Subject: Disinfection robots for hospital wards

Hello,

We run the training workshop of a technical college. Nearby hospitals want help with disinfecting door handles, switches and bed rails at night. We want to build them a self-driving robot whose arm carries a UV-C lamp, ten a year.

It has to pass a door opening 800 mm wide and 2 m high with the arm parked, turn round in a corridor 1.2 m wide, and draw up sideways to a bed or wall. Sills are up to 10 mm high. It should travel at 1 m/s, and our tail-lift allows 160 kg.

The lamp must work at any height from 0.7 to 1.4 m. From at least 400 mm away it should give a patch 150 mm across a dose of 20 mJ/cm² within 30 s. We will try other tools later, so the arm needs an ISO 9409-1-50-4-M6 flange and must carry 3 kg there, whatever the tool. Please plan for four hours between charges at 400 W on average. Our chargers are for 48 V batteries.

Patients and cleaners may walk in. The lamp must never shine on them, a stop button must put it out at once, and the arm must not sink when power fails. Anyone caught by the arm must be freed even with a flat battery. The robot is wiped down daily with wet disinfectant cloths.

We are machinists and sheet-metal workers. There is no money for steel moulds or dies, and assembly is two trainees with an instructor. They must also be able to open and repair the arm's joints, so a sealed ready-made arm is no use to us. Parts and outside work should stay under 45,000 euros a robot.

Kind regards,
Head of the training workshop

The designer's answer:

**What the wards ask of the machine**

Two cases size the robot. In the first, the arm is stretched out level with 3 kg at its flange. In the second, one wheel climbs a 10 mm sill. I plan for 150 kg, or about 370 N a wheel. The 160 kg limit decides the frame's metal: the floor and frame plates weigh about 18 kg in aluminium, and the same plates in steel would add some 34 kg and break it.

**Wheels for corridors and bedsides**

Two driven wheels with castors can turn on the spot but cannot move sideways. Wheels with rollers on their rims can, but small rollers catch on sills and are hard to wipe. I steer and drive all four wheels. Wheelbase is 656 mm and track 450 mm, and the body's corners sweep a circle of about 1.0 m.

Four wheels on a rigid frame would leave one in the air at a sill, and soft springs would let the body sway under the arm. So the front modules are fixed, and the rear pair hangs on a beam that rocks on a 16 mm pin. It swings 1.6° each way, which lets one rear wheel stand 12.6 mm above the other (450 mm × sin 1.6°).

The price is a three-point stance. With the centre of mass at mid-wheelbase it is about 110 mm wide to each side. The stretched arm, with the lamp on top of the 3 kg, moves that centre by 66 N m / (150 kg × 9.81) = 45 mm.

The arm out sideways also adds 66 N m / 0.45 m = 147 N to one front wheel, for about 515 N. The parts that hold the wheels must bear half as much again, 770 N, to cover shocks; the sums for legs, screws and steering bearings are still to be done. At a 10 mm sill the lever is 44 mm, so that wheel needs 23 N m. The hub motor gives 12 N m rated and 35 N m peak. Turning a standing wheel takes about 515 N × 0.7 × 12.5 mm = 4.5 N m, and the steering actuator is rated for 22 N m.

**Arm in front, battery low**

In the middle of the body the arm would have 397 mm of deck in front of it and only 193 mm of reach left. I set it 148 mm behind the front face, on a pedestal 615 mm high. The shoulder is then at 809 mm, and the links of 266 and 324 mm cover the asked heights without a lifting column.

The 22 kg battery lies on the floor plate between the wheels. The electronics fill a cabinet behind the arm. Eight sawn posts, 25 mm square, join floor and frame plates with M8 screws, so the frame needs no welding jig and does not warp. Only the cabinet is welded.

**Six joints from three modules**

Each module is one casting with two drives at right angles. The drives come in three sizes of one layout, so trainees learn it once. Each has a frameless motor, a 100:1 strain-wave gear whose crossed-roller bearing carries the link, a brake and an encoder. A belt or spur reducer of this ratio would need several stages and have play or stretch.

With the lamp counted in the 3 kg, and link masses still estimates:

- Shoulder: about 60 N m needed, 64 rated. The motor's 300 W at 3,000 rpm is 0.95 N m; through 100:1 at 70% that is 67, and the gear's mean load caps it at 64.
- Waist: it lifts nothing. 64 N m on about 5 kg m², the motor's rotor included, reaches 180°/s in 0.25 s.
- Elbow: about 32 N m needed, 35 rated. The forearm roll has the same drive and less to do.
- Wrist pitch: about 9 N m needed, 14 rated. The tool roll has the same drive.

With 3 kg on top of the lamp the shoulder would need 66 N m, so the lamp has to count as payload. The gear bearings' tilting loads must be confirmed with the supplier.

**When the power goes**

Every arm joint and wheel has a spring-applied brake. The shoulder's holds 0.9 N m at the motor, or 90 N m at the joint. The stop button cuts the lamp at once and lets the motors brake; a second later the brakes and main contactors drop.

To free someone, a switch makes buttons in the module caps live from a small battery of its own. Each button opens one brake while it is held. One switch for all six brakes would drop the arm on the person.

**Leads through the joints**

Power and data run through an 8 mm tube in each drive, from module to module. The plugs are 4 mm across or less and pass one by one, so a finished lead can be replaced. Coils and loops take up the twist. Wheel leads pass the hollow steering shafts, with about two loose turns above each. The lamp's cable runs outside the arm, which keeps the roll joints to about half a turn each way.

**A patch of light**

A mercury tube gives more UV but shines all round and can break. I use an LED module behind a fused-silica lens, with a polished cone around it. I assume 0.43 W of UV-C, 63% of it on a patch 190 mm across at 450 mm. That is 0.27 W / 283 cm² × 30 s = 29 mJ/cm² on average, and less toward the edge.

**Ten a year without steel moulds**

Panels are laser-cut and partly folded, posts and pillars sawn from bar, wheel legs milled. Shrouds and caps are printed in nylon powder: forty shrouds a year would not repay a mould. Housings and links are sand-cast in A356-T6, because milling hollow, curved links from solid wastes most of the block. They need draft, a core with ways out, and milled seats. Each casting is checked for 70 HB before milling.

Gears, motors, brakes, encoders, hub motors, steering actuators, sensors, battery and controllers are bought. Their mating sizes must be checked against suppliers' drawings before anything is cut.

**Order of building and repair**

Posts, battery and power parts go on the floor plate first. Then come frame plate and walls, the wheel modules built aside, deck and cabinet. Drives are built on the bench and screwed into their housings. The arm goes up from the foot, its leads coupled outside each link's opening before the caps close; lamp and skirts come last. For repair, brake and encoder come off behind the motor once the harness is drawn out. Stators and magnets are bonded, so a burnt motor means a new case or shaft.

**Check against the brief**

- Door 800 × 2,000 mm: met. 680 mm over the cameras, about 1,660 mm with the arm upright.
- Turning in 1.2 m: met, 1.0 m. Sideways travel: met, all four wheels steer to 90° and can turn 180° each way.
- 10 mm sills: met, 12.6 mm of wheel travel and torque within peak.
- 1 m/s: met, 1.3 m/s.
- 160 kg: to be weighed. The 150 kg is an estimate; the parts may come to 149 kg. That leaves about 10 kg for scanners, solid stops and a lid seal, so the robot must be weighed with them on.
- Lamp height 0.7 to 1.4 m: met. The lamp's axis reaches 1.62 m, and 0.7 m needs the wrist only 115 mm above the shoulder.
- Dose, patch and distance: to be tested. The LED's output is assumed.
- 3 kg at an ISO 9409-1-50-4-M6 flange: to be tested. Even with the lamp included and the tool's centre within 100 mm of the flange, shoulder and elbow have under a tenth in hand (60 of 64 and 32 of 35 N m), on estimated link masses. The torques must be summed again from weighed links; above the ratings, links must get lighter or drives larger. The gear bearings' tilting loads are to be confirmed, and the workshop has yet to say whether its later tools keep within 100 mm.
- Four hours at 400 W from 48 V: met. 48 V × 35 Ah would be 1,680 Wh, or 4.2 h when new, with no reserve for ageing. For four hours at 80% of its capacity the battery must hold 1,600 Wh / 0.8 / 48 V = 42 Ah, and it does. That costs about 4 kg and, on the same footprint, 34 mm of height, for which the bay has room. Whether the workshop's chargers suit it is open: their end voltage must match this lithium battery, and their current must stay within the socket's 16 A.
- Lamp never on people: missed as a guarantee. Key, relay and controller must all agree, but the watch for people is not safety-rated, and the arm hides a sector ahead from the lidar. The room must be checked empty and closed off. Since people may walk in all the same, a safety-rated sensor at each door must cut the lamp through the safety relay. Safety-rated laser scanners round the base must also stop wheels and arm; both add to the cost. Still to be worked out are a safe radio link from the door sensors to the relay, and places from which the scanners see all round the base.
- Lamp out at the stop button, arm held, release with a flat battery: to be tested before any motion. The circuits are laid out for all three.
- Wet wiping: missed at the cabinet's lid and on bare aluminium, elsewhere to be tested. The arm has gaskets and seals. Rims, wheel discs, wheel legs, fork tops, lidar plate and tool flange are bare aluminium, which chlorine and alkaline cleaners attack, so they need a coating that resists the hospitals' disinfectant. Hoods, open only below, keep splashes out of the mesh in the cabinet's left side and the fan slots in its right. There are no vent slots above them, as a hood there would crowd the stop button, so the cooling must be tested. The cabinet's stitch welds leave slits between them, so a bead of sealant closes the seams from inside, and another goes under its sides on the deck. The gaps round the lid are open, so the cabinet may only be wiped with well-wrung cloths. It needs a ledge all round the opening for a lid seal, and catches that press the lid onto it. How they fit in beside hinges, knob and screws is still to be worked out.
- Repair by trainees: met for brakes, encoders, boards and leads; motors only as bonded sets. Gears are not covered yet: each is bonded to rotor shaft and cable tube, and a way to part those bonds must be found.
- Assembly by two trainees and an instructor: to be tried on the first robot. The heaviest piece is the 22 kg battery.
- No steel moulds or dies: met. The castings need only patterns and core boxes.
- 45,000 euros: not costed. Quotes for all parts and outside work, scanners and door sensors included, must be added up before release. Printing, sand casting, sawn bar and one drive layout serve it.

One more weak spot: the arm's end stops are in software only. A control fault could fold the links onto a hand, so shoulder, elbow and wrist pitch need solid stops. These must fit the 11 mm between link and housing and hold the drives' peak torques of 107, 60 and 30 N m, plus the arm's weight, which can add up to about 60, 32 and 9 N m, and the swing of a moving arm. Their shape is still to be worked out.

The model below has no door sensors, scanners, solid stops, lid seal or coating on the bare aluminium yet, and all five hold up its release.

design.py (build123d, millimetres) builds the pieces and their assembly, and ends with product, the parts list, where each made piece names the folder of its shop programs. Its other words: bodies: what moves as one, the first standing still; joins: how the copies of a body hold; joints: a tree, each at 0 in the pose drawn; stops: copies that meet at the end of a range; couples: gears, screws, belts and cables; rolls: how it runs on the floor; cables: drawn only; order: each copy with the way it comes from, and how far; show: about six seconds of the product at work; along: threaded on before the wire is fixed; yearly: how many are made in a year; spec: the ratings, loads, sizes and flows of such a product; drives: what moves each axis; tools: tool points with their payload. Part 1 of 5:

FILE: design.py
"""UV disinfection robot: a six-axis arm with a UV-C lamp on a base with four steered and driven wheels."""

import math
from bisect import bisect
from collections import defaultdict, namedtuple
from functools import cache
from itertools import accumulate, product as pairs
from types import SimpleNamespace as Sizes

from build123d import *


# ---------------------------------------------------------------- base (x to the rear, -y the robot's left)
FRONT, REAR, HALF_WIDTH = -397, 397, 300
DECK_Z, DECK_T = 470, 6
FRAME_T, FRAME_FRONT = 12, -370
FRAME_Z = DECK_Z - DECK_T - FRAME_T
FLOOR_Z, FLOOR_T = 80, 10
FLOOR_TOP = FLOOR_Z + FLOOR_T
SPINE, WALL_T, SHEET_T = 100, 3, 2
POST = 25
POST_Y = SPINE - POST / 2
NOSE_POST_X, BAY_POST_X, BAY_POST_Y = -300, 150, 285
BAY = BAY_POST_X + POST / 2
PEDESTAL_POST_X = (-356, -80)
PEDESTAL_Z, ARM_PLATE_T, ARM_PLATE_FRONT = 615, 12, -372
SLOPE_Z, SLOPE_X = 562, -377
COVER_FOOT, COVER_LIP, COVER_TAB = 34, -367, (100, -353)
POST_H = FRAME_Z - FLOOR_TOP
POST_Z = FLOOR_TOP + POST_H / 2
END_SCREW, SIDE_SCREW = 140, 120  # above and below the middle of a post
WALL_SCREW_X = (-380, -185, 185)
GAP, PRINT_GAP = 1, 0.5  # between a panel and its neighbour, and inside a printed cover
PEDESTAL_SCREW_Z = 575
DECK_SCREWS, DECK_BOLT = ((150, 245), (378, 180)), (-129, 154)
DECK_CLUSTERS, CLUSTER_PITCH = ((-325, 118), (-98, 118)), (8, 12)  # four small screws each
DECK_BUFFER, DECK_BUFFER_AT = (24, 16), (-384, -138)
FRAME_WINDOWS = ((-55, 130, -265, 265), (-260, -115, -65, 65), (-222, -170, 135, 275), (-222, -170, -275, -135),
                 (172, 222, 80, 275), (172, 222, -275, -80))
CABLE_HATCH = (70, 235, 70, 50)  # x, y, length, width
SKIRT_LOW, SKIRT_KNEE, SKIRT_EAR = (178, 78), (222, 279), 376
SKIRT_CLIP_X, SKIRT_SCREW_X = (-239, 0, 239), (-109, 0, 109)
CLIP_Z = FRAME_Z + FRAME_T / 2
BULKHEAD_HOLE_Y, BULKHEAD_HOLE_Z = (-225, -60, -30, 0, 30, 60, 225), 425
BAY_VENT_AT, BAY_VENT_W, BAY_VENT_H = (-250, 145), 30, 24
TAIL_X, CHARGE_Z, MAIN_SWITCH_Z = REAR - SHEET_T, 250, 380
TAIL_POST_X = TAIL_X - POST / 2

CABINET_X, CABINET_Z = -22, 788
FLANGE, LID_LEDGE, FLANGE_SCREW, FLANGE_SCREW_Y = 40, 18, 28, (-250, 0, 250)
HINGE_X, HINGE_Y, HINGE_RISE, HINGE_W, HINGE_LEAF = 270, 214, 5, 40, 20
HINGE_SCREW = (13, 12)
KNOB_X = 5
VENT_HOOD, VENT_HOOD_AT = (200, 138, 22), (128, 650)  # width, height and depth; the middle of its top
FAN_HOOD, FAN_HOOD_TOP = (61, 67, 30), 31  # fits between the heads of the fan's screws
WINDOW, WINDOW_AT = (350, 166), (184, 590)
MESH_D, MESH_PITCH, MESH_COUNT, MESH_AT = 4, 9, (21, 14), (128, 584)
STOP_AT, POWER_AT, PILOT_AT = (362, 764), (305, 632), (305, 652)
FAN, FAN_T, FAN_PITCH, FAN_HOLE, FAN_AT = 80, 25, 71.5, 4.4, ((190, 640), (300, 640))
TIE_AT = (0, 739)
ARM_CABLE_AT, LAMP_CABLE_AT = (170, 600), (210, 600)
REAR_CABLE_AT = (-80, 735)
REAR_CONTROLS, CONTROL_Z, CONTROL_BACK = {"Reset button": 110, "Release switch": 150, "Lamp key": 190, "Sounder": 230}, 690, 30
CAMERA_X, CAMERA_OUT, CAMERA_Z = -4, 27, 786
BRACKET_W, BRACKET_T, BRACKET_DROP, BRACKET_PITCH = 26, 3, 26, 14
CAMERA_LEAD_AT = (60, 768)
LIDAR_X, LIDAR_D, LIDAR_H = 340, 103, 72
LIDAR_PLATE_D, LIDAR_PLATE_T, LIDAR_POST, LIDAR_PCD = 130, 6, 45, 118
LIDAR_PIN_PCD = 88.9  # the lidar's two locating holes
BATTERY, STRAP_W, STRAP_Y, STRAP_FOOT = (230, 360, 204), 30, 110, 28
STRAP_PAD, STRAP_PAD_SQUEEZED, STRAP_PAD_X = 4, 2.8, 95
BATTERY_GRIP = (130, 45, 16)  # width, reach, bar
STOP_BAR, STOP_BAR_L, STOP_BAR_SCREW = 12, 80, 25

# Bought units on two ears: length, width, height, x, y, mass in grams
BAY_UNITS = {"Main fuse": (40, 40, 40, -126, 235, 120), "Contactor": (70, 45, 70, -40, 220, 450),
             "Second contactor": (70, 45, 70, -40, 270, 400), "Fuse block": (110, 60, 35, 85, 235, 300),
             "Converter": (150, 70, 45, 270, 40, 900), "Release battery": (100, 50, 55, 260, -45, 600), "Release block": (50, 24, 30, 66, 283, 60)}
CABINET_UNITS = {"Arm controller": (210, 250, 170, 140, -135, 8000), "Computer": (190, 110, 70, 150, 70, 3200),
                 "Network switch": (50, 100, 30, 315, 70, 350), "Safety relay": (90, 45, 100, 82, 165, 400),
                 "Lamp driver": (80, 45, 30, 200, 165, 250), "Lidar interface": (60, 60, 28, 310, 175, 150),
                 "Brake chopper": (110, 45, 40, 210, 235, 500)}
EAR, EAR_T = 14, 3

# ---------------------------------------------------------------- wheel module (leg toward -y, inner end toward +x)
WHEEL_X, WHEEL_Y = 328, 225
TYRE_D, TYRE_W, RIM_D, RIM_W = 200, 50, 170, 58
AXLE_Z = TYRE_D / 2
HUB_D, HUB_AXLE_D, HUB_AXLE_PCD, HUB_PILOT = 146, 52, 40, 24
DISC_D, DISC_T, DISC_PCD, DISC_HUB_PCD = 180, 3, 158, 56
LEG_Y, LEG_T, LEG_W, LEG_LOW = 40, 15, 112, 46
LEG_COVER_Y, LEG_COVER_T, LEG_COVER_R, LEG_COVER_PLAY = 71, 4, 28, 0.3
LEG_SCREW_Z = (78, 190)
FORK_Z, FORK_T, FORK_NOSE, FORK_SCREW_X = 204, 14, 34, (-42, -16, 16, 42)
FORK_TOP = FORK_Z + FORK_T
GROOVE_W, GROOVE_DEEP = 8, 10
STEER_Z, STEER_T, STEER_PILOT, STEER_PCD = 224, 10, 62, 88
STEER_TOP = STEER_Z + STEER_T
STEER_OUT_D, STEER_OUT_PCD, STEER_BORE, STEER_D, STEER_H = 56, 42, 20, 70, 84
PILLAR_W, PILLAR_T, PILLAR_X, PILLAR_Y, PILLAR_SCREW_X = 80, 12, 18, 44.5, (-30, -10, 10, 30)
PILLAR_H = FRAME_Z - STEER_TOP
SHROUD_X, SHROUD_HALF, SHROUD_Z, SHROUD_TOP = (-66, 114), 58, 220, 392
SHROUD_CROWN, SHROUD_EDGE, SHROUD_T = 78, 26, 3
SHROUD_REST_X, SHROUD_SCREW_X, SHROUD_SCREW_Y, SHROUD_SIDE_SCREW, SHROUD_LIFT = -52, 100, 34, (17, 350), 18
WHEEL_DRIVE, WHEEL_DRIVE_X = (26, 44, 90), 78
WHEEL_COIL_X, WHEEL_COIL_R, WHEEL_COIL_Z, WHEEL_COIL_TURNS = 20, 30, (354, 369), 2.125  # slack of the hub motor's lead
MOTOR_COUPLER, MOTOR_COUPLER_Z = (40, 16, 11), 160

# The rear modules hang on a beam that rocks about x: the body stands firm on three points, and all four wheels keep their load
# with one of them up to 12 higher or lower than the rest. The beam's ends stop on two pads under the frame plate
ROCKER_X, ROCKER_HALF, ROCKER_T, ROCKER_GAP = WHEEL_X - PILLAR_X, 285, 25, 10
ROCKER_STOP, ROCKER_STOP_Y = (60, 12, 2), 284
ROCKER_Z = FRAME_Z - ROCKER_GAP - ROCKER_T / 2
ROCKER_SWING = round(math.degrees(math.asin((ROCKER_GAP - ROCKER_STOP[2]) / ROCKER_HALF)), 1)
REAR_PILLAR_H = ROCKER_Z - ROCKER_T / 2 - STEER_TOP
PIVOT_D, PIVOT_L, PIVOT_BLOCK, PIVOT_SCREW_Y, PIVOT_PLAY = 16, 120, (20, 60, 40), 20, 0.2
BUSH_D, BUSH_L, BUSH_FLANGE_D, BUSH_FLANGE_T = 18, 17, 24, 1  # wrapped flanged bush, ISO 3547
PIVOT_BLOCK_X = [ROCKER_X + side * ((PILLAR_W + PIVOT_BLOCK[0]) / 2 + BUSH_FLANGE_T + PIVOT_PLAY) for side in (-1, 1)]
DRIVER_SLOT, ROCKER_ROOM = 16, 6  # in the frame plate over the rear pillars' screws, and round the beam in the tail walls

# ---------------------------------------------------------------- arm
ARM_X, SHOULDER_H, UPPER_ARM, FOREARM, FLANGE_OUT = -249, 194, 266, 324, 188
POSE = Sizes(j1=119, j2=36, j3=27, j4=-2, j5=93, j6=-150)

# A drive lies along z: 0 is the housing's face, the seam ring and the gear stand out, the motor lies behind
# Rated torque: the motor's watts at 3000 rpm, through 100:1 at 70%, and no more than the gear's mean load.
# The gears are CSG-2UH units with the catalogue's solid wave generator, bored for the hollow rotor shaft. Their sizes are the catalogue's:
# flange, rim (its thickness), pcd and bolt; pilot and spigot (its length), toward the motor; gear (the body); 38, 37 and 34 from seat to output face;
# output (its flange), proud (how far that stands out of the body), centre (its bore), out_pcd, out_bolts, out_bolt and out_thread.
# washer: diameter and thickness of the hardened washer that is captive on each output screw, ISO 10673 type S
# holds: the brake, N m at the rotor. It holds the stretched, loaded arm 1.4 times over, and slips below the gear's peak torque.
RING_W, GEAR_SEAT, GEAR_BOLTS, LINK_FACE, LINK_FLOOR, LINK_BORE = 10, 3, 8, 11, 7, 15
LARGE = Sizes(name="20", ring=98, flange=93, rim=10, pcd=82, bolt=5, bolt_l=22, pilot=56, spigot=3, gear=72, spline=52, top=41, relief=94,
              output=58, proud=1.1, centre=14, out_pcd=32, out_bolts=8, out_bolt=6, out_thread=9, out_bolt_l=16, washer=(11, 1.6),
              case=72, stator=60, gap=36, iron=-7, stack=30, seat=28, lead=25, watts=300, rated=64, peak=107, holds=0.9, grams=(980, 400, 70, 210))
MEDIUM = Sizes(name="17", ring=84, flange=79, rim=8, pcd=71, bolt=4, bolt_l=20, pilot=48, spigot=2, gear=63, spline=44, top=40, relief=80,
               output=49.5, proud=1.1, centre=10, out_pcd=27, out_bolts=6, out_bolt=5, out_thread=10, out_bolt_l=16, washer=(9, 1),
               case=60, stator=50, gap=30, iron=-7, stack=20, seat=24, lead=20.5, watts=160, rated=35, peak=60, holds=0.5, grams=(680, 180, 30, 150))
SMALL = Sizes(name="14", ring=77, flange=73, rim=7, pcd=65, bolt=4, bolt_l=20, pilot=38, spigot=2, gear=56, spline=36, top=37, relief=73,
              output=42.5, proud=0.5, centre=11, out_pcd=23, out_bolts=6, out_bolt=4, out_thread=8, out_bolt_l=14, washer=(8, 0.8),
              case=50, stator=40, gap=25, iron=-11, stack=12, seat=20, lead=17, watts=70, rated=14, peak=30, holds=0.2, grams=(520, 80, 14, 100))
FLANGE_PLAY, PILOT_GROOVE, SPIGOT_AIR, FACE_SEAL_W = 0.3, 5, 0.3, 6
JOURNAL, RACE_D, BEARING_D, BEARING_W, ABUTMENT = 17, 19.9, 26, 5, 19.5  # bearing 6803, on journals ground to k5
RETAINER_WALL, RETAINER_T, RETAINER_GAP = 1.4, 0.46, 2  # single-turn spiral retaining ring VSM-17
RETAINER_GROOVE_D, RETAINER_GROOVE_W = 16.44, 0.56  # the groove for VSM-17
SEAL_D, SEAL_W, WAVE_T, FACE_SEAL_T = 23, 3, 0.7, 1.5
SHAFT_END, SHAFT_FLAT, SHAFT_BORE, TUBE_D, TUBE_BORE = 15, 7, 12, 10, 8
TUBE_RACE_D, TUBE_BEARING_D, TUBE_BEARING_W, TUBE_BEARING_GRIP = 12.5, 15, 3, 0.01  # bearing 6700, in an M6 bore
TUBE_SEAL_D, TUBE_SEAL_W, TUBE_SEAL_Z, TUBE_EDGE, TUBE_HEAD = 17, 4, 11, 0.3, 5
LINER_T, LINER_FLARE_D, LINER_FLARE_L, LINER_FLARE_R, LINER_SLIT = 0.3, 9.8, 1.5, 2, 0.4
WAVE_Z, FRONT_BEARING_Z, WINDING, WINDING_AIR = 3.6, -6, 4, 1  # the end windings stand out of the iron at both ends
RETAINER_Z = FRONT_BEARING_Z + BEARING_W  # between ring and shoulder, the front bearing takes the wave generator's thrust both ways
END_PLATE_T, END_SPIGOT, BRAKE_T, HEAD_T = 6, 2, 11, 8.5
BRAKE_PILOT, HEAD_PILOT, PILOT_H = 28, 32, 1.2
CODE_RING_D, CODE_RING_T, READING_GAP, GRUB_L = 26, 4, 0.5, 5
OUTPUT_T, DOWEL_D, LEAD_NOTCH = 12, 4, 5
SLEEVE_BORE, SLEEVE_L = 3.8, 4  # lines the end plate's notch round the motor's leads
BOARD_HALF, BOARD_NOSE, BOARD_R, BOARD_T, BOARD_PCD, BOARD_GAP = (30, 28), (-4, 13), 6, 1.6, 40, 18
# The board's keyed sockets face the cap, a pair of each at +y and -y: x, y, and the size along x, y and z with the plug in
PLUGS = {"Motor plug": (-1.8, 18.4, 12, 5.4, 20), "Supply plug": (12.5, 6.2, 5.2, 10.2, 20), "Signal plug": (20.5, 23.1, 14.9, 5.8, 10),
         "Encoder plug": (21.5, 15.5, 10.8, 4.3, 7.3), "Brake plug": (8.8, 24.3, 5.8, 4.3, 7.3), "Release plug": (-25.5, 7.2, 4.3, 5.8, 7.3)}
MOTOR_PINS, SUPPLY_PINS, PIN_HOLE = 3.5, 5, 1.8  # pitch of MR30 and of XT30
TIE_HOLE, TIE_HOLES = 2.5, ((27.2, -12.1), (27.2, 12.1))  # each harness lead is tied to the board, so that no twist reaches its plugs
COUPLER_D, SUPPLY_COUPLER_D, COUPLER_L, COUPLER_PITCH = 4, 3.6, 24, 4.5  # each plug passes the lined tube beside the other cores
BUTTON_D, BUTTON_BACK, BUTTON_PITCH, BUTTON_POCKET = 8, 12, 17, 18  # the brake release buttons, sunk in each module's cap
FIT, BOND, LEAD_IN = 0.03, 0.04, 0.5  # play of a pilot, play of a bonded seat, chamfer
PRESS, CLOCKING = 0.03, 0.2  # a dowel's hole: under size where it is pressed in, over size where it only clocks a piloted piece
for size in (LARGE, MEDIUM, SMALL):
    size.overhang = FRONT_BEARING_Z - size.iron
    size.nest = WINDING + WINDING_AIR - size.overhang
    size.back = size.iron - size.stack - size.overhang - END_SPIGOT
    size.brake = size.back - END_PLATE_T
    size.head = size.brake - BRAKE_T
    size.tail = size.head - HEAD_T
    size.shaft_end = size.head - READING_GAP - CODE_RING_T
    size.tube_end = size.tail - READING_GAP - CODE_RING_T
    size.floor = size.top + LINK_FLOOR
    size.bolt_seat = GEAR_SEAT + size.rim
    size.heads = size.bolt_seat + size.bolt + GAP

# Skins as rows: x, y0, y1, half width, y of the widest line, fullness toward y0 and y1.
# A module has its roll axis along x and its pitch axis along y; its cap is parted off by a slanted plane.
DRAFT = 1.5  # from the parting, z = 0
CAST_WALL, COLLAR, CAP_WALL, CAP_SLANT, CAP_SEAT, CAP_BOSS = 4, 12, 2.5, 28, 4, 10
FOAM_T, FOAM_SQUEEZED, SCREW_COLLAR = 2, 1.4, 6  # the gasket under each cap, and the collars that set its squeeze
SHOULDER = Sizes(name="Shoulder", drive=LARGE, pitch=64, roll=117, cap=40, buttons=36, screws=((-28, 38), (-28, -38), (41, 0)), rows=(
    (0, -80, 106, 54, -5, 2.6, 3), (25, -74, 91, 53, -4, 2.5, 2.8), (46, -60, 69, 51, -2, 2.3, 2.4),
    (66, -51, 53, 50, 0, 2.1, 2.1), (92, -49, 49, 49, 0, 2, 2), (121, -49, 49, 49, 0, 2, 2)))
ELBOW = Sizes(name="Elbow", drive=MEDIUM, pitch=51, roll=100, cap=40, buttons=40, screws=((-24, 33), (-24, -33), (40, 0)), rows=(
    (0, -86, 84, 47, -8, 2.6, 3), (22, -80, 71, 46, -6, 2.5, 2.8), (40, -64, 56, 45, -3, 2.3, 2.4),
    (60, -48, 44, 43, 0, 2.1, 2.1), (82, -43, 42, 42, 0, 2, 2), (104, -42, 42, 42, 0, 2, 2)))
WRIST = Sizes(name="Wrist", drive=SMALL, pitch=45, roll=96, cap=40, buttons=35, screws=((-21, 28), (-21, -28), (35, 0)), rows=(
    (0, -82, 84, 41.5, -8, 2.6, 3), (20, -76, 68, 41, -6, 2.5, 2.8), (36, -60, 52, 40, -3, 2.3, 2.4),
    (56, -43, 40, 39, 0, 2.1, 2.1), (80, -39, 39, 39, 0, 2, 2), (100, -38.5, 38.5, 38.5, 0, 2, 2)))
UPPER_ARM_ROWS = ((0, 68, 145, 50, 77, 6, 3.3), (30, 70, 139, 47, 79, 4.5, 3.8), (70, 77, 129, 39, 88, 3.5, 4), (133, 73, 123, 35, 90, 3.2, 4),
                  (200, 66, 114, 34, 80, 3.5, 4), (240, 57, 121, 40, 67, 4.5, 3.8), (266, 55, 127, 43, 64, 6, 3.3))
FOREARM_ROWS = ((107, -43, 43, 43, 0, 2, 2), (130, -43, 48, 44, 1, 2.2, 2.3), (158, -38, 68, 46, 14, 2.3, 3), (195, 2, 84, 38, 44, 2.5, 3.6),
                (240, 46, 97, 28, 66, 3, 4), (285, 53, 107, 33, 64, 5, 4), (324, 49, 116, 39.5, 58, 6, 3.2))
# A link's hub: where it lies along the link, its module, the face and size of its cap, the opening under the cap
SHOULDER_HUB = Sizes(x=0, module=SHOULDER, face=133, cap=76, opening=56)
ELBOW_HUB = Sizes(x=UPPER_ARM, module=ELBOW, face=115, cap=66, opening=46)
WRIST_HUB = Sizes(x=FOREARM, module=WRIST, face=106, cap=58, opening=38)
LINK_WALL, HUB_LIP, HUB_RELIEF, HUB_CAP_T, HUB_CAP_SPIGOT = 4.5, 8, 14, 3, 3
HUB_CAP_TOP = FOAM_SQUEEZED + HUB_CAP_T
HATCH_D, HATCH_T, HATCH_POST, HATCH_PCD, HATCH_SEAT = 46, 9, 8, 35, 4  # the driver's way to the screws of axis 4

FOOT_D, FOOT_RIM, FOOT_KNEE, FOOT_ROOM = 160, 20, (73, 35), (116, 26, 104)
FOOT_H = SHOULDER_H - SHOULDER.roll - LINK_FACE
FOOT_PCD, FOOT_SLOT, FOOT_PAD, FOOT_DOWEL_PCD = 146, 12, 10, 136
SOCKET_X, SOCKET_W, SOCKET_Z, SOCKET_PITCH, SOCKET_HOLE, SOCKET_BACK = 72, 48, 17, 39, 18, 26
PLUG_HOOD, PLUG_END = 66, 84
TOOL_D, TOOL_END_D, TOOL_ROOM, TOOL_PCD, TOOL_SOCKET = 80, 76, 60, 68, (140, 46)
TOOL_FLANGE_T, TOOL_SPIGOT, TOOL_SEAM_Z, TOOL_SEAM, TOOL_PORT_DEEP = 6, 4, 36, 0.5, 15
TOOL_FACE = FLANGE_OUT - WRIST.roll
TOOL_END = TOOL_FACE - TOOL_FLANGE_T
ISO_PCD, ISO_PILOT, ISO_PIN = 50, 31.5, 6  # ISO 9409-1-50-4-M6
LAMP_PLATE_T, CLAMP_D, CLAMP_H, CLAMP_T, CLAMP_SCREW = 6, 66, 30, 18, 22
CLAMP_SLIT, CLAMP_BOLT, CLAMP_SEAT, CLAMP_RECESS, CLAMP_PIN_Z = 1, 28.5, 7, 6, 4
LAMP_D, LAMP_NECK, LAMP_STEP, LAMP_TAIL = 58, (48, -24), (40, -34), (28, -62)  # diameter, end
LAMP_FACE, BEZEL_T, BEZEL_PCD, LAMP_APERTURE = 62, 8, 51, 38
LAMP_BAND = (57, 20)  # the barrel's rear end, behind its seam
# The reflector's cone folds the dies' side light into the lens. Of 0.43 W of UV-C (3% of 14.4 W), 63% falls on a patch 190 across at 450, with
# 70% reflected by the polished cone, and 2% beside it: 0.27 W, or a mean of 22 mJ/cm2 in 23 s.
LAMP_ROOM, LAMP_FLOOR, LAMP_BORE, LENS_RIM, LENS_RISE, EMITTER_T, EMITTER_PITCH = 44, 26, 11, 2, 9, 2, 16
THROAT_D, THROAT_Z, REFLECTOR_MOUTH, LED = 9, 30.5, 36, 6
LAMP_BORE_DEEP, FEED_D, FEED_Y, FEED_SLANT, FEED_DEEP = 40, 5, 11.5, 10, 52  # the lead's way from the tail's bore to the emitter's rim
GASKET_T, GASKET_SQUEEZED, PAD_T, EMITTER_D = 2, 1.6, 0.2, 28
LENS_Z, EMITTER_Z = LAMP_FACE - GASKET_SQUEEZED - LENS_RIM, LAMP_FLOOR + PAD_T

# ---------------------------------------------------------------- holes
PITCH = {2.5: 0.45, 3: 0.5, 4: 0.7, 5: 0.8, 6: 1, 8: 1.25, 12: 1}
TAP_DRILL = {2.5: 2.05, 3: 2.5, 4: 3.3, 5: 4.2, 6: 5, 8: 6.8, 12: 11}
CLEARANCE = {2.5: 2.9, 3: 3.4, 4: 4.5, 5: 5.5, 6: 6.6, 8: 9}
SHEET_HOLE = {3: 3.6, 4: 4.8, 5: 6.6}  # clearance in cut, folded and welded sheet
SINK = 2.24  # head of ISO 10642 over its thread
POINT = 0.3  # height of a 118 degree point over its diameter
Bore = namedtuple("Bore", "place d depth tap thread sink reamed", defaults=(0, 0, 0, False))
UP, DOWN, TO_X, FROM_X, TO_Y, FROM_Y = Rot(), Rot(180, 0, 0), Rot(0, 90, 0), Rot(0, -90, 0), Rot(-90, 0, 0), Rot(90, 0, 0)


def spots(points, facing=UP):
    """Mouths of holes: each has its z axis out of the metal."""
    return [Pos(*p) * facing for p in points]


def ring_of(pcd, count, z, start=0, facing=UP):
    return [Rot(0, 0, start + 360 * k / count) * Pos(pcd / 2, 0, z) * facing for k in range(count)]


def both(points):
    """The points and their mirror images across the centre line."""
    return [(x, side * y, *rest) for x, y, *rest in points for side in (-1, 1)]


def tapped(m, thread, places):
    return [Bore(p, TAP_DRILL[m], thread + 3 * PITCH[m], m, thread) for p in places]


def tapped_through(m, thickness, places):
    return tapped(m, thickness + 2 * PITCH[m], places)


def plain(d, depth, places):
    return [Bore(p, d, depth) for p in places]


def clear(m, thickness, places):
    return plain(CLEARANCE[m], thickness + 0.5, places)


def sunk(m, thickness, places):
    return [Bore(p, CLEARANCE[m], thickness + 0.5, sink=SINK * m) for p in places]


def reamed(d, depth, places):
    return [Bore(p, d, depth, reamed=True) for p in places]


def moved(frame, places):
    return [frame * p for p in places]


def lifted(places, height):
    return [p * Pos(0, 0, height) for p in places]


def spun(points):
    """The solid that a list of (radius, z) corners sweeps about z."""
    return Solid.revolve(Face(Wire.make_polygon([(r, 0, z) for r, z in points])), 360, Axis.Z)


@cache
def drilled_room(d, depth, tap, thread, sink, _reamed):
    """What drill, countersink and tap take out; a thread stands at its major diameter."""
    wall = [(tap / 2, 0), (tap / 2, -thread), (d / 2, -thread)] if tap else [(sink / 2, 0), (d / 2, (d - sink) / 2)] if sink else [(d / 2, 0)]
    return spun([(0, 0), *wall, (d / 2, -depth), (0, -depth - POINT * d)])


def drill(holes):
    add([drilled_room(*h[1:]).moved(h.place) for h in holes], mode=Mode.SUBTRACT)


def disc(d, z0, z1, mode=Mode.ADD, at=(UP,)):
    with Locations(*lifted(at, (z0 + z1) / 2)):
        Cylinder(d / 2, abs(z1 - z0), mode=mode)


def bore(d, z0, z1, at=(UP,)):
    disc(d, z0, z1, Mode.SUBTRACT, at)


def block(xs, ys, zs, mode=Mode.ADD):
    with Locations(Pos(sum(xs) / 2, sum(ys) / 2, sum(zs) / 2)):
        Box(*(abs(b - a) for a, b in (xs, ys, zs)), mode=mode)


def outline(points, plane=Plane.XY):
    """A sketch through corners (u, v), or (u, v, radius) where one is rounded."""
    with BuildSketch(plane) as sketch:
        with BuildLine():
            Polyline(*[p[:2] for p in points], close=True)
        make_face()
        for u, v, radius in (p for p in points if len(p) == 3 and p[2]):
            fillet(sketch.vertices().sort_by_distance((u, v, 0))[0], radius)
    return sketch.sketch


def half_section(points):
    """A turned piece's half section through (diameter, z) corners; a third number is the chamfer of that corner."""
    corners = [Vector(p[0] / 2, p[1]) for p in points]
    path = []
    for k, (p, corner) in enumerate(zip(points, corners)):
        sides = (corners[k - 1], corners[(k + 1) % len(corners)])
        path += [corner + (s - corner).normalized() * p[2] for s in sides] if len(p) == 3 else [corner]
    return outline([(p.X, p.Y) for p in path], Plane.XZ)


def folded(path, thickness, width):
    """A sheet folded along y through (x, z) corners, with an inside radius of one thickness; the metal lies to the left of the path."""
    ways = [(Vector(*b) - Vector(*a)).normalized() for a, b in zip(path, path[1:])]
    left = [Vector(-w.Y, w.X) for w in ways]
    shifts = [left[0], *((a + b) / (1 + a.dot(b)) for a, b in zip(left, left[1:])), left[-1]]
    turns = [0, *(a.cross(b).Z for a, b in zip(ways, ways[1:])), 0]
    near = [(*p, t and thickness * (1 + (t > 0))) for p, t in zip(path, turns)]
    far = [(p[0] + s.X * thickness, p[1] + s.Y * thickness, t and thickness * (1 + (t < 0))) for p, s, t in zip(path, shifts, turns)]
    return extrude(outline(near + far[::-1], Plane.XZ), width / 2, both=True)


# ---------------------------------------------------------------- skins
def cross_section(x, y0, y1, w, ym, n0, n1):
    """The two halves of an outline across X: y0 to y1 deep, w to each side at ym. n0, n1: how full it is toward y0 and y1 (2 is an ellipse)."""
    points, lean = [], math.tan(math.radians(DRAFT))
    for y, n, way in ((y0, n0, 1), (y1, n1, -1)):
        quarter = [(abs(math.cos(t)) ** (2 / n), w * math.sin(t) ** (2 / n)) for t in (k * math.pi / 400 for k in range(201))]
        points += [Vector(x, ym + (y - ym + way * lean * z) * full, z) for full, z in quarter[::way]]
    run = [0, *accumulate((b - a).length for a, b in zip(points, points[1:]))]
    spots = [(bisect(run, s := run[-1] * k / 16) - 1, s) for k in range(1, 16)]
    through = [points[0], *(points[i] + (points[i + 1] - points[i]) * ((s - run[i]) / (run[i + 1] - run[i])) for i, s in spots), points[-1]]
    step = run[-1] / 16
    return [Edge.make_spline([Vector(p.X, p.Y, side * p.Z) for p in through], [Vector(0, lean, side) * step, Vector(0, lean, -side) * step],
                             parameters=list(range(17)), scale=False) for side in (1, -1)]


def even(rows, count=19):
    """Rows at even steps, on curves that pass through the given ones, start and end level, and never overshoot."""
    rates = [[(v - u) / (b[0] - a[0]) for u, v in zip(a, b)] for a, b in zip(rows, rows[1:])]
    slopes = [[0] * 7, *([2 * p * q / (p + q) if p * q > 0 else 0 for p, q in zip(a, b)] for a, b in zip(rates, rates[1:])), [0] * 7]
    out = []
    for i in range(count):
        x = rows[0][0] + (rows[-1][0] - rows[0][0]) * i / (count - 1)
        k = min(bisect([r[0] for r in rows], x), len(rows) - 1) - 1
        h = rows[k + 1][0] - rows[k][0]
        t = (x - rows[k][0]) / h
        out.append((x, *[(1 + 2 * t) * (1 - t) ** 2 * a + t * (1 - t) ** 2 * h * p + t * t * (3 - 2 * t) * b + t * t * (t - 1) * h * q
                         for a, b, p, q in zip(rows[k], rows[k + 1], slopes[k], slopes[k + 1])][1:]))
    return out


@cache
def body(rows, hubs, wall=0.0):
    """A smooth solid along X through rows (x, y0, y1, w, ym, n0, n1). hubs: which of its two ends are closed by turning the end section about Y. With wall: the room inside."""
    rows = even(rows)
    near = [(rows[max(k - 1, 0)], rows[min(k + 1, len(rows) - 1)]) for k in range(len(rows))]
    inset = [[wall * math.hypot(1, (b[i] - a[i]) / (b[0] - a[0])) for i in (1, 2, 3)] for a, b in near]
    cuts = [cross_section(x, y0 + a, y1 - b, w - c, ym, n0, n1) for (x, y0, y1, w, ym, n0, n1), (a, b, c) in zip(rows, inset)]
    faces = [f for f in Solid.make_loft([Wire(c) for c in cuts]).faces() if f.geom_type != GeomType.PLANE]
    for cut, hub, way in zip((cuts[0], cuts[-1]), hubs, (-1, 1)):
        faces.append(Face.revolve(cut[0], 180, Axis(cut[0] @ 0, (0, way, 0))) if hub else Face(Wire(cut)))
    solid = Solid(Shell(faces))
    return solid.fix()


def side_of(plane, reach=400):
    """All that lies in front of a plane."""
    return Solid.make_box(2 * reach, 2 * reach, reach, plane.shift_origin(plane.from_local_coords((-reach, -reach, 0))))


# ---------------------------------------------------------------- arm: made pieces of a drive
def gear_bolts(s, z):
    return ring_of(s.pcd, GEAR_BOLTS, z, 180 / GEAR_BOLTS)


def output_bolts(s, z):
    return ring_of(s.out_pcd, s.out_bolts, z, 180 / s.out_bolts)


def ties(s, z):
    return ring_of((s.case + s.stator) / 2, 3, z, 30, DOWN)


def case_dowel(s, z):
    return ring_of(s.pcd, 1, z)


def cut_lead_notch(s):
    """Open to the rim: the leads of motor and brake are laid in with their plugs on, and pass the housing's bore inside it."""
    with BuildSketch(Plane.XY.offset(s.tail)) as notch:
        SlotCenterPoint((s.case / 2, 0), (s.lead, 0), LEAD_NOTCH)
    extrude(notch.sketch, s.back + END_SPIGOT - s.tail, mode=Mode.SUBTRACT)


def winding_groove(s):
    """Outside and inside diameter of the groove that case and end plate have for the end windings."""
    return s.stator - 4, s.gap


def board_posts(z, facing=UP):
    return ring_of(BOARD_PCD, 3, z, 60, facing)


def motor_case_holes(s):
    return (clear(s.bolt, GEAR_SEAT, gear_bolts(s, GEAR_SEAT)) + tapped(2.5, 8, ties(s, s.back))
            + plain(DOWEL_D + CLOCKING, GEAR_SEAT + 2, case_dowel(s, GEAR_SEAT)))


def make_motor_case(s, milled=True):
    """Holds stator, front bearing and seal, and centres the gear by its spigot; its flange is the bright seam ring."""
    with BuildPart() as case:
        revolve(half_section([
            (s.case - FIT, s.back, LEAD_IN), (s.case - FIT, 0), (s.ring, 0, 0.3), (s.ring, RING_W, 0.3),
            (s.flange + FLANGE_PLAY, RING_W, LEAD_IN), (s.flange + FLANGE_PLAY, GEAR_SEAT),
            (SEAL_D, GEAR_SEAT, 0.3), (SEAL_D, FRONT_BEARING_Z + BEARING_W), (BEARING_D + BOND / 2, FRONT_BEARING_Z + BEARING_W),
            (BEARING_D + BOND / 2, FRONT_BEARING_Z, 0.3), (s.stator - 4, FRONT_BEARING_Z), (s.stator - 4, s.iron), (s.stator, s.iron),
            (s.stator, s.back, 0.3)]), Axis.Z)
        if s.nest and milled:
            add(make_ring(*winding_groove(s), FRONT_BEARING_Z, FRONT_BEARING_Z + s.nest, 0), mode=Mode.SUBTRACT)
        if milled:
            floor, boss = GEAR_SEAT - s.spigot - SPIGOT_AIR, s.pilot - 2 * PILOT_GROOVE
            revolve(half_section([(boss, floor), (s.pilot, floor), (s.pilot, GEAR_SEAT - LEAD_IN), (s.pilot + 2 * LEAD_IN, GEAR_SEAT),
                                  (boss, GEAR_SEAT)]), Axis.Z, mode=Mode.SUBTRACT)
        drill(motor_case_holes(s))
    return case.part


def end_plate_holes(s):
    return clear(2.5, END_PLATE_T, ties(s, s.brake))


def make_end_plate(s, milled=True):
    """Its front spigot centres it in the case, and its rear spigot centres the brake"""
    nose, pilot = s.back + END_SPIGOT, s.brake - PILOT_H
    seat = nose - BEARING_W - WAVE_T
    with BuildPart() as plate:
        revolve(half_section([(BRAKE_PILOT - FIT, pilot, 0.3), (BRAKE_PILOT - FIT, s.brake), (s.case - 0.4, s.brake, 0.3), (s.case - 0.4, s.back),
                              (s.stator - FIT, s.back), (s.stator - FIT, nose, 0.3), (BEARING_D, nose, 0.3),
                              (BEARING_D, seat), (SEAL_D - 1, seat), (SEAL_D - 1, pilot, 0.3)]), Axis.Z)
        if s.nest and milled:
            add(make_ring(*winding_groove(s), nose - s.nest, nose, 0), mode=Mode.SUBTRACT)
        cut_lead_notch(s)
        drill(end_plate_holes(s))
    return plate.part


def shaft_flats(s):
    """From and to along z: the flat for the wave generator, and that for brake disc and encoder."""
    return (WAVE_Z, RING_W), (s.shaft_end, s.brake + 1)


def journals(s):
    """From and to along z: the rear journal, and the front one, on which the lip seal runs too."""
    return (s.brake + 1, s.back + END_SPIGOT), (FRONT_BEARING_Z, WAVE_Z)


def make_rotor_shaft(s, grinding_stock=0, grooved=True):
    (tail, rear), (front, nose) = journals(s)
    collar, journal, edge = s.iron - 1, JOURNAL + 2 * grinding_stock, LEAD_IN + grinding_stock
    with BuildPart() as shaft:
        revolve(half_section([
            (SHAFT_END - FIT, s.shaft_end, 0.3), (SHAFT_END - FIT, tail), (journal, tail, edge), (journal, rear), (ABUTMENT, rear),
            (ABUTMENT, rear + 1), (s.seat - BOND, rear + 1), (s.seat - BOND, collar), (s.seat + 3, collar), (s.seat + 3, front - 1),
            (ABUTMENT, front - 1), (ABUTMENT, front),
            (journal, front), (journal, nose, edge), (SHAFT_END - FIT, nose), (SHAFT_END - FIT, RING_W, 0.3), (SHAFT_BORE, RING_W),
            (SHAFT_BORE, s.shaft_end)]), Axis.Z)
        if grooved:
            add(make_ring(ABUTMENT, RETAINER_GROOVE_D, RETAINER_Z, RETAINER_Z + RETAINER_GROOVE_W, 0), mode=Mode.SUBTRACT)
        for span in shaft_flats(s):
            block((SHAFT_FLAT - FIT, SHAFT_END), (-SHAFT_END, SHAFT_END), span, Mode.SUBTRACT)
    return shaft.part


def tube_outside(s):
    """(diameter, z) corners from tail to head: the shank, the seat in the gear's centre bore, and the head."""
    seat = [(TUBE_D, s.top - OUTPUT_T), (s.centre, s.top - OUTPUT_T + (s.centre - TUBE_D) / 4)] if s.centre > TUBE_D else []
    return [(TUBE_D, s.tube_end, TUBE_EDGE), *seat, (s.centre, s.top), (LINK_BORE - FIT, s.top), (LINK_BORE - FIT, s.top + TUBE_HEAD, LEAD_IN)]


def make_cable_tube(s, grinding_stock=0):
    """Turns with the output, shields the harness and carries the output code ring; its head stops on the output and centres the link"""
    outside = [(d + 2 * grinding_stock, z, *(e + grinding_stock for e in edge)) for d, z, *edge in tube_outside(s)]
    with BuildPart() as tube:
        revolve(half_section([*outside, (TUBE_BORE, s.top + TUBE_HEAD, TUBE_EDGE), (TUBE_BORE, s.tube_end, TUBE_EDGE)]), Axis.Z)
    return tube.part


def make_tube_liner(s):
    """Slit PTFE sleeving, drawn in curled up. Its flared ends stand out of both mouths, so that no core touches steel; the code ring passes them"""
    low, high, r, flare = s.tube_end, s.top + TUBE_HEAD, TUBE_BORE / 2, LINER_FLARE_D / 2
    outside = [(flare, low - LINER_FLARE_L, 0), (r, low, LINER_FLARE_R), (r, high, LINER_FLARE_R), (flare, high + LINER_FLARE_L, 0)]
    inside = [(x - LINER_T, z, bend and bend + LINER_T) for x, z, bend in outside]
    with BuildPart() as liner:
        revolve(outline(outside + inside[::-1], Plane.XZ), Axis.Z)
        block((-LINER_FLARE_D, 0), (-LINER_SLIT / 2, LINER_SLIT / 2), (low - 2 * LINER_FLARE_L, high + 2 * LINER_FLARE_L), Mode.SUBTRACT)
    return liner.part


def board_corners():
    (x, y), (knee, nose) = BOARD_HALF, BOARD_NOSE
    side = [(x, y), (knee, y), (-x, nose)]
    return [(u, v, BOARD_R) for u, v in side + [(u, -v) for u, v in side[::-1]]]


def make_driver_board():
    """Runs both axes of a module; its nose passes between the bosses of the cap's screws"""
    (motor_x, motor_y, *_), (supply_x, supply_y, *_) = PLUGS["Motor plug"], PLUGS["Supply plug"]
    pins = [(motor_x + k * MOTOR_PINS, motor_y) for k in (-1, 0, 1)] + [(supply_x, supply_y + k * SUPPLY_PINS / 2) for k in (-1, 1)]
    with BuildPart() as board:
        extrude(outline(board_corners()), BOARD_T)
        bore(3.2, 0, BOARD_T, board_posts(0))
        bore(TIE_HOLE, 0, BOARD_T, flat(TIE_HOLES))
        bore(PIN_HOLE, 0, BOARD_T, flat(both(pins)))
    return board.part


def make_plug(name):
    """A socket on the driver board with its plug in; the cut corner is the key"""
    length, width, height = PLUGS[name][2:]
    with BuildPart() as plug:
        for inset, top in ((0, 0.6 * height), (0.5, height)):
            x, y = length / 2 - inset, width / 2 - inset
            extrude(outline([(-x, -y), (x, -y), (x, y - 1), (x - 1, y), (-x, y)]), top)
    return plug.part


def make_coupler(length, width, height):
    """A mated pair of keyed in-line plugs on an adhesive pad; the leads leave along x"""
    with BuildPart() as coupler:
        block((-length / 2, length / 2), (-width / 2, width / 2), (0, height))
        chamfer(coupler.edges().filter_by(Axis.X).group_by(Axis.Z)[-1], 1.5)
        block((-0.3, 0.3), (-width / 2, width / 2), (height - 1, height), Mode.SUBTRACT)
    return coupler.part


def make_round_coupler(d):
    """A mated pair of slim in-line plugs; it lies along x, on its core"""
    end = COUPLER_L / 2
    with BuildPart() as coupler:
        disc(d, -end, 0, at=[TO_X])
        disc(d - 0.4, 0, end, at=[TO_X])
    return coupler.part


# ---------------------------------------------------------------- arm: bought parts of a drive
def d_bore(z0, z1):
    with BuildSketch(Plane.XY.offset(z0)) as hole:
        Circle(SHAFT_END / 2)
        split(bisect_by=Plane.YZ.offset(SHAFT_FLAT), keep=Keep.BOTTOM)
    extrude(hole.sketch, z1 - z0, mode=Mode.SUBTRACT)


def make_ring(outside, inside, z0, z1, edge=0.3):
    with BuildPart() as ring:
        revolve(half_section([(outside, z0, edge), (outside, z1, edge), (inside, z1, edge), (inside, z0, edge)] if edge else
                             [(outside, z0), (outside, z1), (inside, z1), (inside, z0)]), Axis.Z)
    return ring.part


def make_ball_race(ring, land, width=BEARING_W):
    """One ring of a ball bearing, from its seat to its land; the balls are drawn as one ridge."""
    middle = width / 2
    with BuildPart() as race:
        revolve(half_section([(ring, 0, 0.3), (ring, width, 0.3), (land, width), (land, middle + 0.5), (land - 1, middle),
                              (land, middle - 0.5), (land, 0)]), Axis.Z)
    return race.part


def make_retaining_ring():
    """It has no lugs, and goes in through the lip seal's bore"""
    with BuildPart() as ring:
        add(make_ring(RETAINER_GROOVE_D + 2 * RETAINER_WALL, RETAINER_GROOVE_D, 0, RETAINER_T, 0))
        block((0, JOURNAL), (-RETAINER_GAP / 2, RETAINER_GAP / 2), (0, RETAINER_T), Mode.SUBTRACT)
    return ring.part


def make_circular_spline(s):
    nose = GEAR_SEAT - s.spigot
    with BuildPart() as spline:
        revolve(half_section([(s.spline, nose), (s.pilot - FIT, nose, 0.3), (s.pilot - FIT, GEAR_SEAT), (s.flange, GEAR_SEAT, 0.3),
                              (s.flange, s.bolt_seat, 0.3), (s.spline, s.bolt_seat)]), Axis.Z)
        drill(clear(s.bolt, s.rim, gear_bolts(s, s.bolt_seat)))
    return spline.part


def make_output_bearing_outer(s):
    race, end, rollers = s.output + 0.1, s.top - s.proud, s.top - 7.5
    with BuildPart() as ring:
        revolve(half_section([(s.gear, s.bolt_seat), (s.gear, end, LEAD_IN), (race, end), (race, rollers + 2.5), (race + 5, rollers),
                              (race, rollers - 2.5), (race, s.bolt_seat)]), Axis.Z)
    return ring.part


def output_holes(s):
    return [Bore(p, s.out_bolt, s.out_thread, s.out_bolt, s.out_thread) for p in output_bolts(s, s.top)]


def make_output_bearing_inner(s):
    """The gear's output flange, with the crossed rollers drawn as one ridge."""
    race, rollers, back = s.output, s.top - 7.5, s.top - OUTPUT_T
    with BuildPart() as ring:
        revolve(half_section([(race, back), (race, rollers - 2.5), (race + 5, rollers), (race, rollers + 2.5), (race, s.top, 0.3),
                              (s.centre + BOND, s.top), (s.centre + BOND, back)]), Axis.Z)
        tap(output_holes(s))
    return ring.part


def make_flexspline(s):
    back = s.top - OUTPUT_T
    with BuildPart() as cup:
        disc(s.spline - 0.2, WAVE_Z, back)
        bore(s.spline - 1.4, WAVE_Z, back - 1.5)
        bore(SHAFT_END, WAVE_Z, back)
    return cup.part


def make_wave_generator(s):
    """Its hub holds the seal that runs on the cable tube and keeps the grease out of the hollow rotor shaft."""
    with BuildPart() as cam:
        disc(s.spline - 1.6, WAVE_Z, RING_W)
        disc(TUBE_SEAL_D + 5, RING_W, TUBE_SEAL_Z + TUBE_SEAL_W)
        d_bore(WAVE_Z, TUBE_SEAL_Z)
        bore(TUBE_SEAL_D, TUBE_SEAL_Z, TUBE_SEAL_Z + TUBE_SEAL_W)
        add(lead_in(TUBE_SEAL_D).moved(Pos(0, 0, TUBE_SEAL_Z + TUBE_SEAL_W)), mode=Mode.SUBTRACT)
        bore(SHAFT_END + 0.6, WAVE_Z, WAVE_Z + 0.3)
    return cam.part


def make_face_seal(s):
    """Goes round the gear's body, above its bolts; squeezed by a third, it wipes the link's pocket with its PTFE face."""
    return make_ring(s.gear + 2 * FACE_SEAL_T, s.gear, s.heads + GAP, s.heads + GAP + FACE_SEAL_W, 0)


def make_stator(s):
    with BuildPart() as stator:
        add(make_ring(s.stator - BOND, s.gap, s.iron - s.stack, s.iron))
        add(make_ring(s.stator - 4 - 2 * WINDING_AIR, s.gap + 2 * WINDING_AIR, s.iron - s.stack - WINDING, s.iron + WINDING, 1))
    return stator.part


def make_magnet_ring(s):
    return make_ring(s.gap - 0.8, s.seat, s.iron - s.stack, s.iron - 1)


def make_brake_magnet(s):
    with BuildPart() as brake:
        add(make_ring(s.case - 0.4, 21, s.head, s.brake))
        bore(2 * s.lead - 6, s.brake - 4.5, s.brake - 1.5)
        bore(BRAKE_PILOT, s.brake - 1.5, s.brake)
        bore(HEAD_PILOT, s.head, s.head + 1.5)
        drill(clear(2.5, BRAKE_T, ties(s, s.head)))
        cut_lead_notch(s)
    return brake.part


def make_brake_disc(s):
    """Its hub lies between the shaft's shoulder and the motor code ring."""
    hub = (s.shaft_end + CODE_RING_T, s.brake + 1)
    with BuildPart() as brake:
        disc(2 * s.lead - 7, s.brake - 4.4, s.brake - 1.6)
        disc(19, *hub)
        d_bore(*hub)
    return brake.part


def head_holes(s):
    return [Bore(p, 3, HEAD_T, 3, HEAD_T) for p in board_posts(s.tail, DOWN)]

def make_encoder_head(s):
    """Centred in the brake by its spigot; holds the tail bearing of the cable tube."""
    floor, seat, pilot = s.shaft_end - READING_GAP, s.tail + TUBE_BEARING_W, s.head + PILOT_H
    with BuildPart() as head:
        revolve(half_section([(s.case - 0.4, s.tail, 0.3), (s.case - 0.4, s.head, 0.3), (HEAD_PILOT - FIT, s.head), (HEAD_PILOT - FIT, pilot, 0.3),
                              (CODE_RING_D + 1, pilot), (CODE_RING_D + 1, floor), (TUBE_BEARING_D - 1.4, floor), (TUBE_BEARING_D - 1.4, seat),
                              (TUBE_BEARING_D - TUBE_BEARING_GRIP, seat), (TUBE_BEARING_D - TUBE_BEARING_GRIP, s.tail, 0.3)]), Axis.Z)
        drill(clear(2.5, HEAD_T, ties(s, s.tail)))
        bore(3, s.tail, s.head, board_posts(0))
        cut_lead_notch(s)
    return head.part


def grub(seat):
    """Where a code ring's set screw stands when its tip is that far from the axis."""
    return Pos(seat + GRUB_L, 0, CODE_RING_T / 2) * TO_X


def grub_hole(seat):
    return threaded(2.5, CODE_RING_D / 2 - seat + 0.5, [Pos(CODE_RING_D / 2, 0, CODE_RING_T / 2) * TO_X])


def make_motor_code_ring():
    with BuildPart() as ring:
        disc(CODE_RING_D, 0, CODE_RING_T)
        d_bore(0, CODE_RING_T)
        tap(grub_hole(SHAFT_FLAT))
    return ring.part


def make_output_code_ring():
    """Its collar stops on the tail bearing's inner ring and sets the reading gap."""
    with BuildPart() as ring:
        disc(CODE_RING_D, 0, CODE_RING_T)
        disc(TUBE_RACE_D - 0.5, 0, CODE_RING_T + READING_GAP)
        bore(TUBE_D + 0.01, 0, CODE_RING_T + READING_GAP)
        tap(grub_hole(TUBE_D / 2))
    return ring.part


# ---------------------------------------------------------------- arm: housings, links and caps
def pitch_frame(m):
    return Pos(0, m.pitch, 0) * TO_Y


def roll_frame(m):
    return Pos(m.roll, 0, 0) * TO_X


def cap_plane(m):
    slant = math.radians(CAP_SLANT)
    return Plane((0, -m.cap, 0), (math.cos(slant), -math.sin(slant), 0), (-math.sin(slant), -math.cos(slant), 0))


def cap_screws(m, z=0):
    return [cap_plane(m).location * Pos(u, v, z) for u, v in m.screws]


def boss_outlines(m):
    """A boss round each screw of the cap, run out to the wall."""
    with BuildSketch(mode=Mode.PRIVATE) as bosses:
        for u, v in m.screws:
            SlotCenterPoint((1.25 * u, 1.25 * v), (u, v), CAP_BOSS)
    return bosses.sketch


def cap_bosses(m, z0, z1):
    extrude(cap_plane(m).offset(z0) * boss_outlines(m), z1 - z0, mode=Mode.SUBTRACT)


def housing_holes(m):
    """Holes of the pitch face, the roll face and the cap's face."""
    s = m.drive
    return [tapped_through(s.bolt, COLLAR, moved(frame, gear_bolts(s, 0))) + reamed(DOWEL_D - PRESS, 9, moved(frame, case_dowel(s, 0)))
            for frame in (pitch_frame(m), roll_frame(m))] + [tapped(3, 6, cap_screws(m))]


def housing_room(m, wall=CAST_WALL):
    """The hollow between the two collars, less the bosses of the cap's screws."""
    with BuildPart() as room:
        add(body(m.rows, (True, False), wall))
        add([side_of(Plane(f).offset(-COLLAR)) for f in (pitch_frame(m), roll_frame(m))], mode=Mode.SUBTRACT)
        cap_bosses(m, -CAP_BOSS, CAP_BOSS)
    return room.part


def make_housing(m):
    with BuildPart() as housing:
        add(body(m.rows, (True, False)))
        add([side_of(p) for p in (Plane(pitch_frame(m)), Plane(roll_frame(m)), cap_plane(m))], mode=Mode.SUBTRACT)
        add(housing_room(m), mode=Mode.SUBTRACT)
        for frame in (pitch_frame(m), roll_frame(m)):
            bore(m.drive.case, -COLLAR - 1, 0, [frame])
            add(lead_in(m.drive.case).moved(frame), mode=Mode.SUBTRACT)
        drill(sum(housing_holes(m), []))
    return housing.part


def lead_in(d):
    """The chamfer of a bore's mouth at z = 0."""
    return spun([(0, 0), (d / 2 + LEAD_IN, 0), (d / 2 - LEAD_IN, -2 * LEAD_IN), (0, -2 * LEAD_IN)])


def release_buttons(m):
    """The pitch axis's button, then the roll axis's."""
    return [cap_plane(m).location * Pos(0, side * BUTTON_PITCH / 2, m.buttons) for side in (1, -1)]


def button_pocket(m, wall=0):
    with BuildSketch(cap_plane(m).offset(m.buttons - wall)) as pocket:
        SlotCenterToCenter(BUTTON_PITCH, BUTTON_POCKET + 2 * wall, rotation=90)
    extrude(pocket.sketch, BUTTON_POCKET, mode=Mode.SUBTRACT)


def make_module_cap(m):
    with BuildPart(mode=Mode.PRIVATE) as room:
        add(body(m.rows, (True, False), CAP_WALL))
        button_pocket(m, CAP_WALL)
        cap_bosses(m, -1, 40)
    with BuildPart() as cap:
        add(body(m.rows, (True, False)))
        add(side_of(cap_plane(m).offset(FOAM_SQUEEZED)), mode=Mode.INTERSECT)
        add(room.part, mode=Mode.SUBTRACT)
        disc(SCREW_COLLAR, 0, FOAM_SQUEEZED, at=cap_screws(m))
        bore(6.5, CAP_SEAT, 50, cap_screws(m))
        bore(CLEARANCE[3], -1, CAP_SEAT + 1, cap_screws(m))
        button_pocket(m)
        bore(BUTTON_D + PRINT_GAP, -CAP_WALL - 1, 1, release_buttons(m))
    return cap.part


def make_cap_gasket(m):
    """Cut flat, to the housing's face"""
    plane = cap_plane(m).offset(FOAM_SQUEEZED / 2)
    outside, inside = (plane.to_local_coords(section(body(m.rows, (True, False), wall), plane)) for wall in (0.0, CAST_WALL))
    with BuildPart() as gasket:
        with BuildSketch():
            add(outside)
            add(inside, mode=Mode.SUBTRACT)
            add(boss_outlines(m))
            add(outside, mode=Mode.INTERSECT)
            with Locations(*m.screws):
                Circle(SCREW_COLLAR / 2, mode=Mode.SUBTRACT)
        extrude(amount=FOAM_T, dir=(0, 0, 1))
    return gasket.part


def gear_pocket(s):
    """(diameter, z) corners of the pocket that a link has for a gear, from its face to the back of its floor"""
    return [(s.relief, LINK_FACE, LEAD_IN), (s.relief, s.heads), (s.gear + 2, s.heads, LEAD_IN), (s.gear + 2, s.top), (LINK_BORE, s.top, LEAD_IN),
            (LINK_BORE, s.floor)]


def seat_holes(s, frame=UP):
    """Screw holes in that floor, drilled from the gear's side. The gear has no dowel: its bolts carry the torque by friction."""
    return clear(s.out_bolt, LINK_FLOOR + SPOT_FACE, [frame * p * DOWN for p in output_bolts(s, s.top)])


def hub_frame(hub):
    return Pos(hub.x, 0, 0) * pitch_frame(hub.module)


def hub_cap_frame(hub):
    return Pos(hub.x, hub.face, 0) * TO_Y


def hub_cap_screws(hub, z=0):
    return ring_of((hub.cap + hub.opening) / 2, 3, z, 180)


def hub_cap_holes(hub):
    return tapped(3, 4.5, moved(hub_cap_frame(hub), hub_cap_screws(hub)))


def cut_gear_seat(s, frame):
    _, *steps = gear_pocket(s)
    add(revolve(half_section([(0, LINK_FACE - 1), (s.relief + 4 * LEAD_IN, LINK_FACE - LEAD_IN), (s.relief, LINK_FACE + LEAD_IN), *steps[:-1],
                              (LINK_BORE, s.floor + 1), (0, s.floor + 1)]),
                Axis.Z, mode=Mode.PRIVATE).moved(frame), mode=Mode.SUBTRACT)
    drill(seat_holes(s, frame))


def link_room(rows, ends, hubs, floor_stock=0):
    """The hollow of a link, less the pocket and the lip of each hub, and a full wall under both of its milled faces."""
    with BuildPart() as room:
        add(body(rows, ends, LINK_WALL))
        for hub in hubs:
            bore(hub.module.drive.ring, -20, hub.module.drive.floor + floor_stock, [hub_frame(hub)])
            bore(hub.cap + 4, -HUB_LIP, 20, [hub_cap_frame(hub)])
            faced = hub.module.drive.ring + 2 * (HUB_RELIEF + LINK_WALL)
            bore(faced, -20, hub.module.drive.heads + LINK_WALL, [hub_frame(hub)])
            bore(faced, -LINK_WALL, 20, [hub_cap_frame(hub)])
    return room.part


def cut_hub(hub):
    s = hub.module.drive
    bore(s.ring + 2 * HUB_RELIEF, -10, LINK_FACE, [hub_frame(hub)])
    bore(s.ring + 2 * HUB_RELIEF, 0, 20, [hub_cap_frame(hub)])
    bore(hub.opening, s.floor, hub.face, [hub_frame(hub)])
    cut_gear_seat(s, hub_frame(hub))
    drill(hub_cap_holes(hub))


SPOT_FACE = 1.5  # depth to which the seat of the output screws is faced


def upper_arm_room():
    return link_room(UPPER_ARM_ROWS, (True, True), (SHOULDER_HUB, ELBOW_HUB), SPOT_FACE)


def make_upper_arm():
    with BuildPart() as arm:
        add(body(UPPER_ARM_ROWS, (True, True)))
        add(upper_arm_room(), mode=Mode.SUBTRACT)
        cut_hub(SHOULDER_HUB)
        cut_hub(ELBOW_HUB)
    return arm.part


HATCH_SCREWS = [roll_frame(ELBOW) * Rot(0, 0, angle) * Pos(HATCH_PCD / 2, 0, MEDIUM.floor) for angle in (240, 300)]
HATCH_HOLES = tapped_through(2.5, LINK_FLOOR, [p * Pos(0, 0, -LINK_FLOOR) * DOWN for p in HATCH_SCREWS])


def forearm_room():
    with BuildPart() as room:
        add(link_room(FOREARM_ROWS, (False, True), (WRIST_HUB,), SPOT_FACE))
        bore(2 * MEDIUM.ring, 0, MEDIUM.floor + SPOT_FACE, [roll_frame(ELBOW)])
    return room.part


def make_forearm():
    with BuildPart() as arm:
        add(body(FOREARM_ROWS, (False, True)))
        add(forearm_room(), mode=Mode.SUBTRACT)
        bore(2 * MEDIUM.ring, 0, LINK_FACE, [roll_frame(ELBOW)])
        bore(HATCH_D, MEDIUM.floor, FOREARM / 2, [roll_frame(ELBOW)])
        cut_gear_seat(MEDIUM, roll_frame(ELBOW))
        drill(HATCH_HOLES)
        cut_hub(WRIST_HUB)
    return arm.part


def forearm_skin(depth=0):
    return body(FOREARM_ROWS, (False, True)).moved(Pos(-depth, 0, 0))


def make_forearm_hatch():
    """Stands on two posts, between the screws of axis 4"""
    with BuildPart() as hatch:
        disc(HATCH_D - 2 * FOAM_SQUEEZED, MEDIUM.floor + 10, FOREARM / 2, at=[roll_frame(ELBOW)])
        add(forearm_skin(HATCH_T), mode=Mode.SUBTRACT)
        disc(HATCH_POST, 0, FOREARM / 4, at=HATCH_SCREWS)
        add(forearm_skin(), mode=Mode.INTERSECT)
        bore(CAP_HEAD[2.5] + 0.8, HATCH_SEAT, FOREARM / 4, HATCH_SCREWS)
        bore(CLEARANCE[2.5], 0, HATCH_SEAT, HATCH_SCREWS)
    return hatch.part


def make_hatch_seal():
    """Foam tape round the hatch's edge"""
    edge = HATCH_D - 2 * FOAM_SQUEEZED
    with BuildPart() as seal:
        add(make_ring(edge + 2 * FOAM_T, edge, MEDIUM.floor + 10, FOREARM / 2, 0).moved(roll_frame(ELBOW)))
        add(forearm_skin(2), mode=Mode.INTERSECT)
        add(forearm_skin(HATCH_T - 1), mode=Mode.SUBTRACT)
    return seal.part


def make_hub_cap(hub):
    spigot = hub.opening - 2 * PRINT_GAP
    with BuildPart() as cap:
        revolve(half_section([(0, FOAM_SQUEEZED), (spigot - 4, FOAM_SQUEEZED), (spigot - 4, -HUB_CAP_SPIGOT), (spigot, -HUB_CAP_SPIGOT, LEAD_IN),
                              (spigot, FOAM_SQUEEZED),
                              (hub.cap, FOAM_SQUEEZED), (hub.cap, HUB_CAP_TOP, 1.2), (0, HUB_CAP_TOP)]), Axis.Z)
        disc(SCREW_COLLAR, 0, FOAM_SQUEEZED, at=hub_cap_screws(hub))
        drill(sunk(3, HUB_CAP_TOP, hub_cap_screws(hub, HUB_CAP_TOP)))
    return cap.part


def make_hub_gasket(hub):
    """Lies inside the cap's screws, and is notched round their collars"""
    with BuildPart() as gasket:
        with BuildSketch():
            Circle(hub.cap / 2)
            Circle(hub.opening / 2, mode=Mode.SUBTRACT)
            for screw in hub_cap_screws(hub):
                with Locations(screw):
                    SlotCenterPoint((SCREW_COLLAR, 0), (0, 0), SCREW_COLLAR, mode=Mode.SUBTRACT)
        extrude(amount=FOAM_T)
    return gasket.part
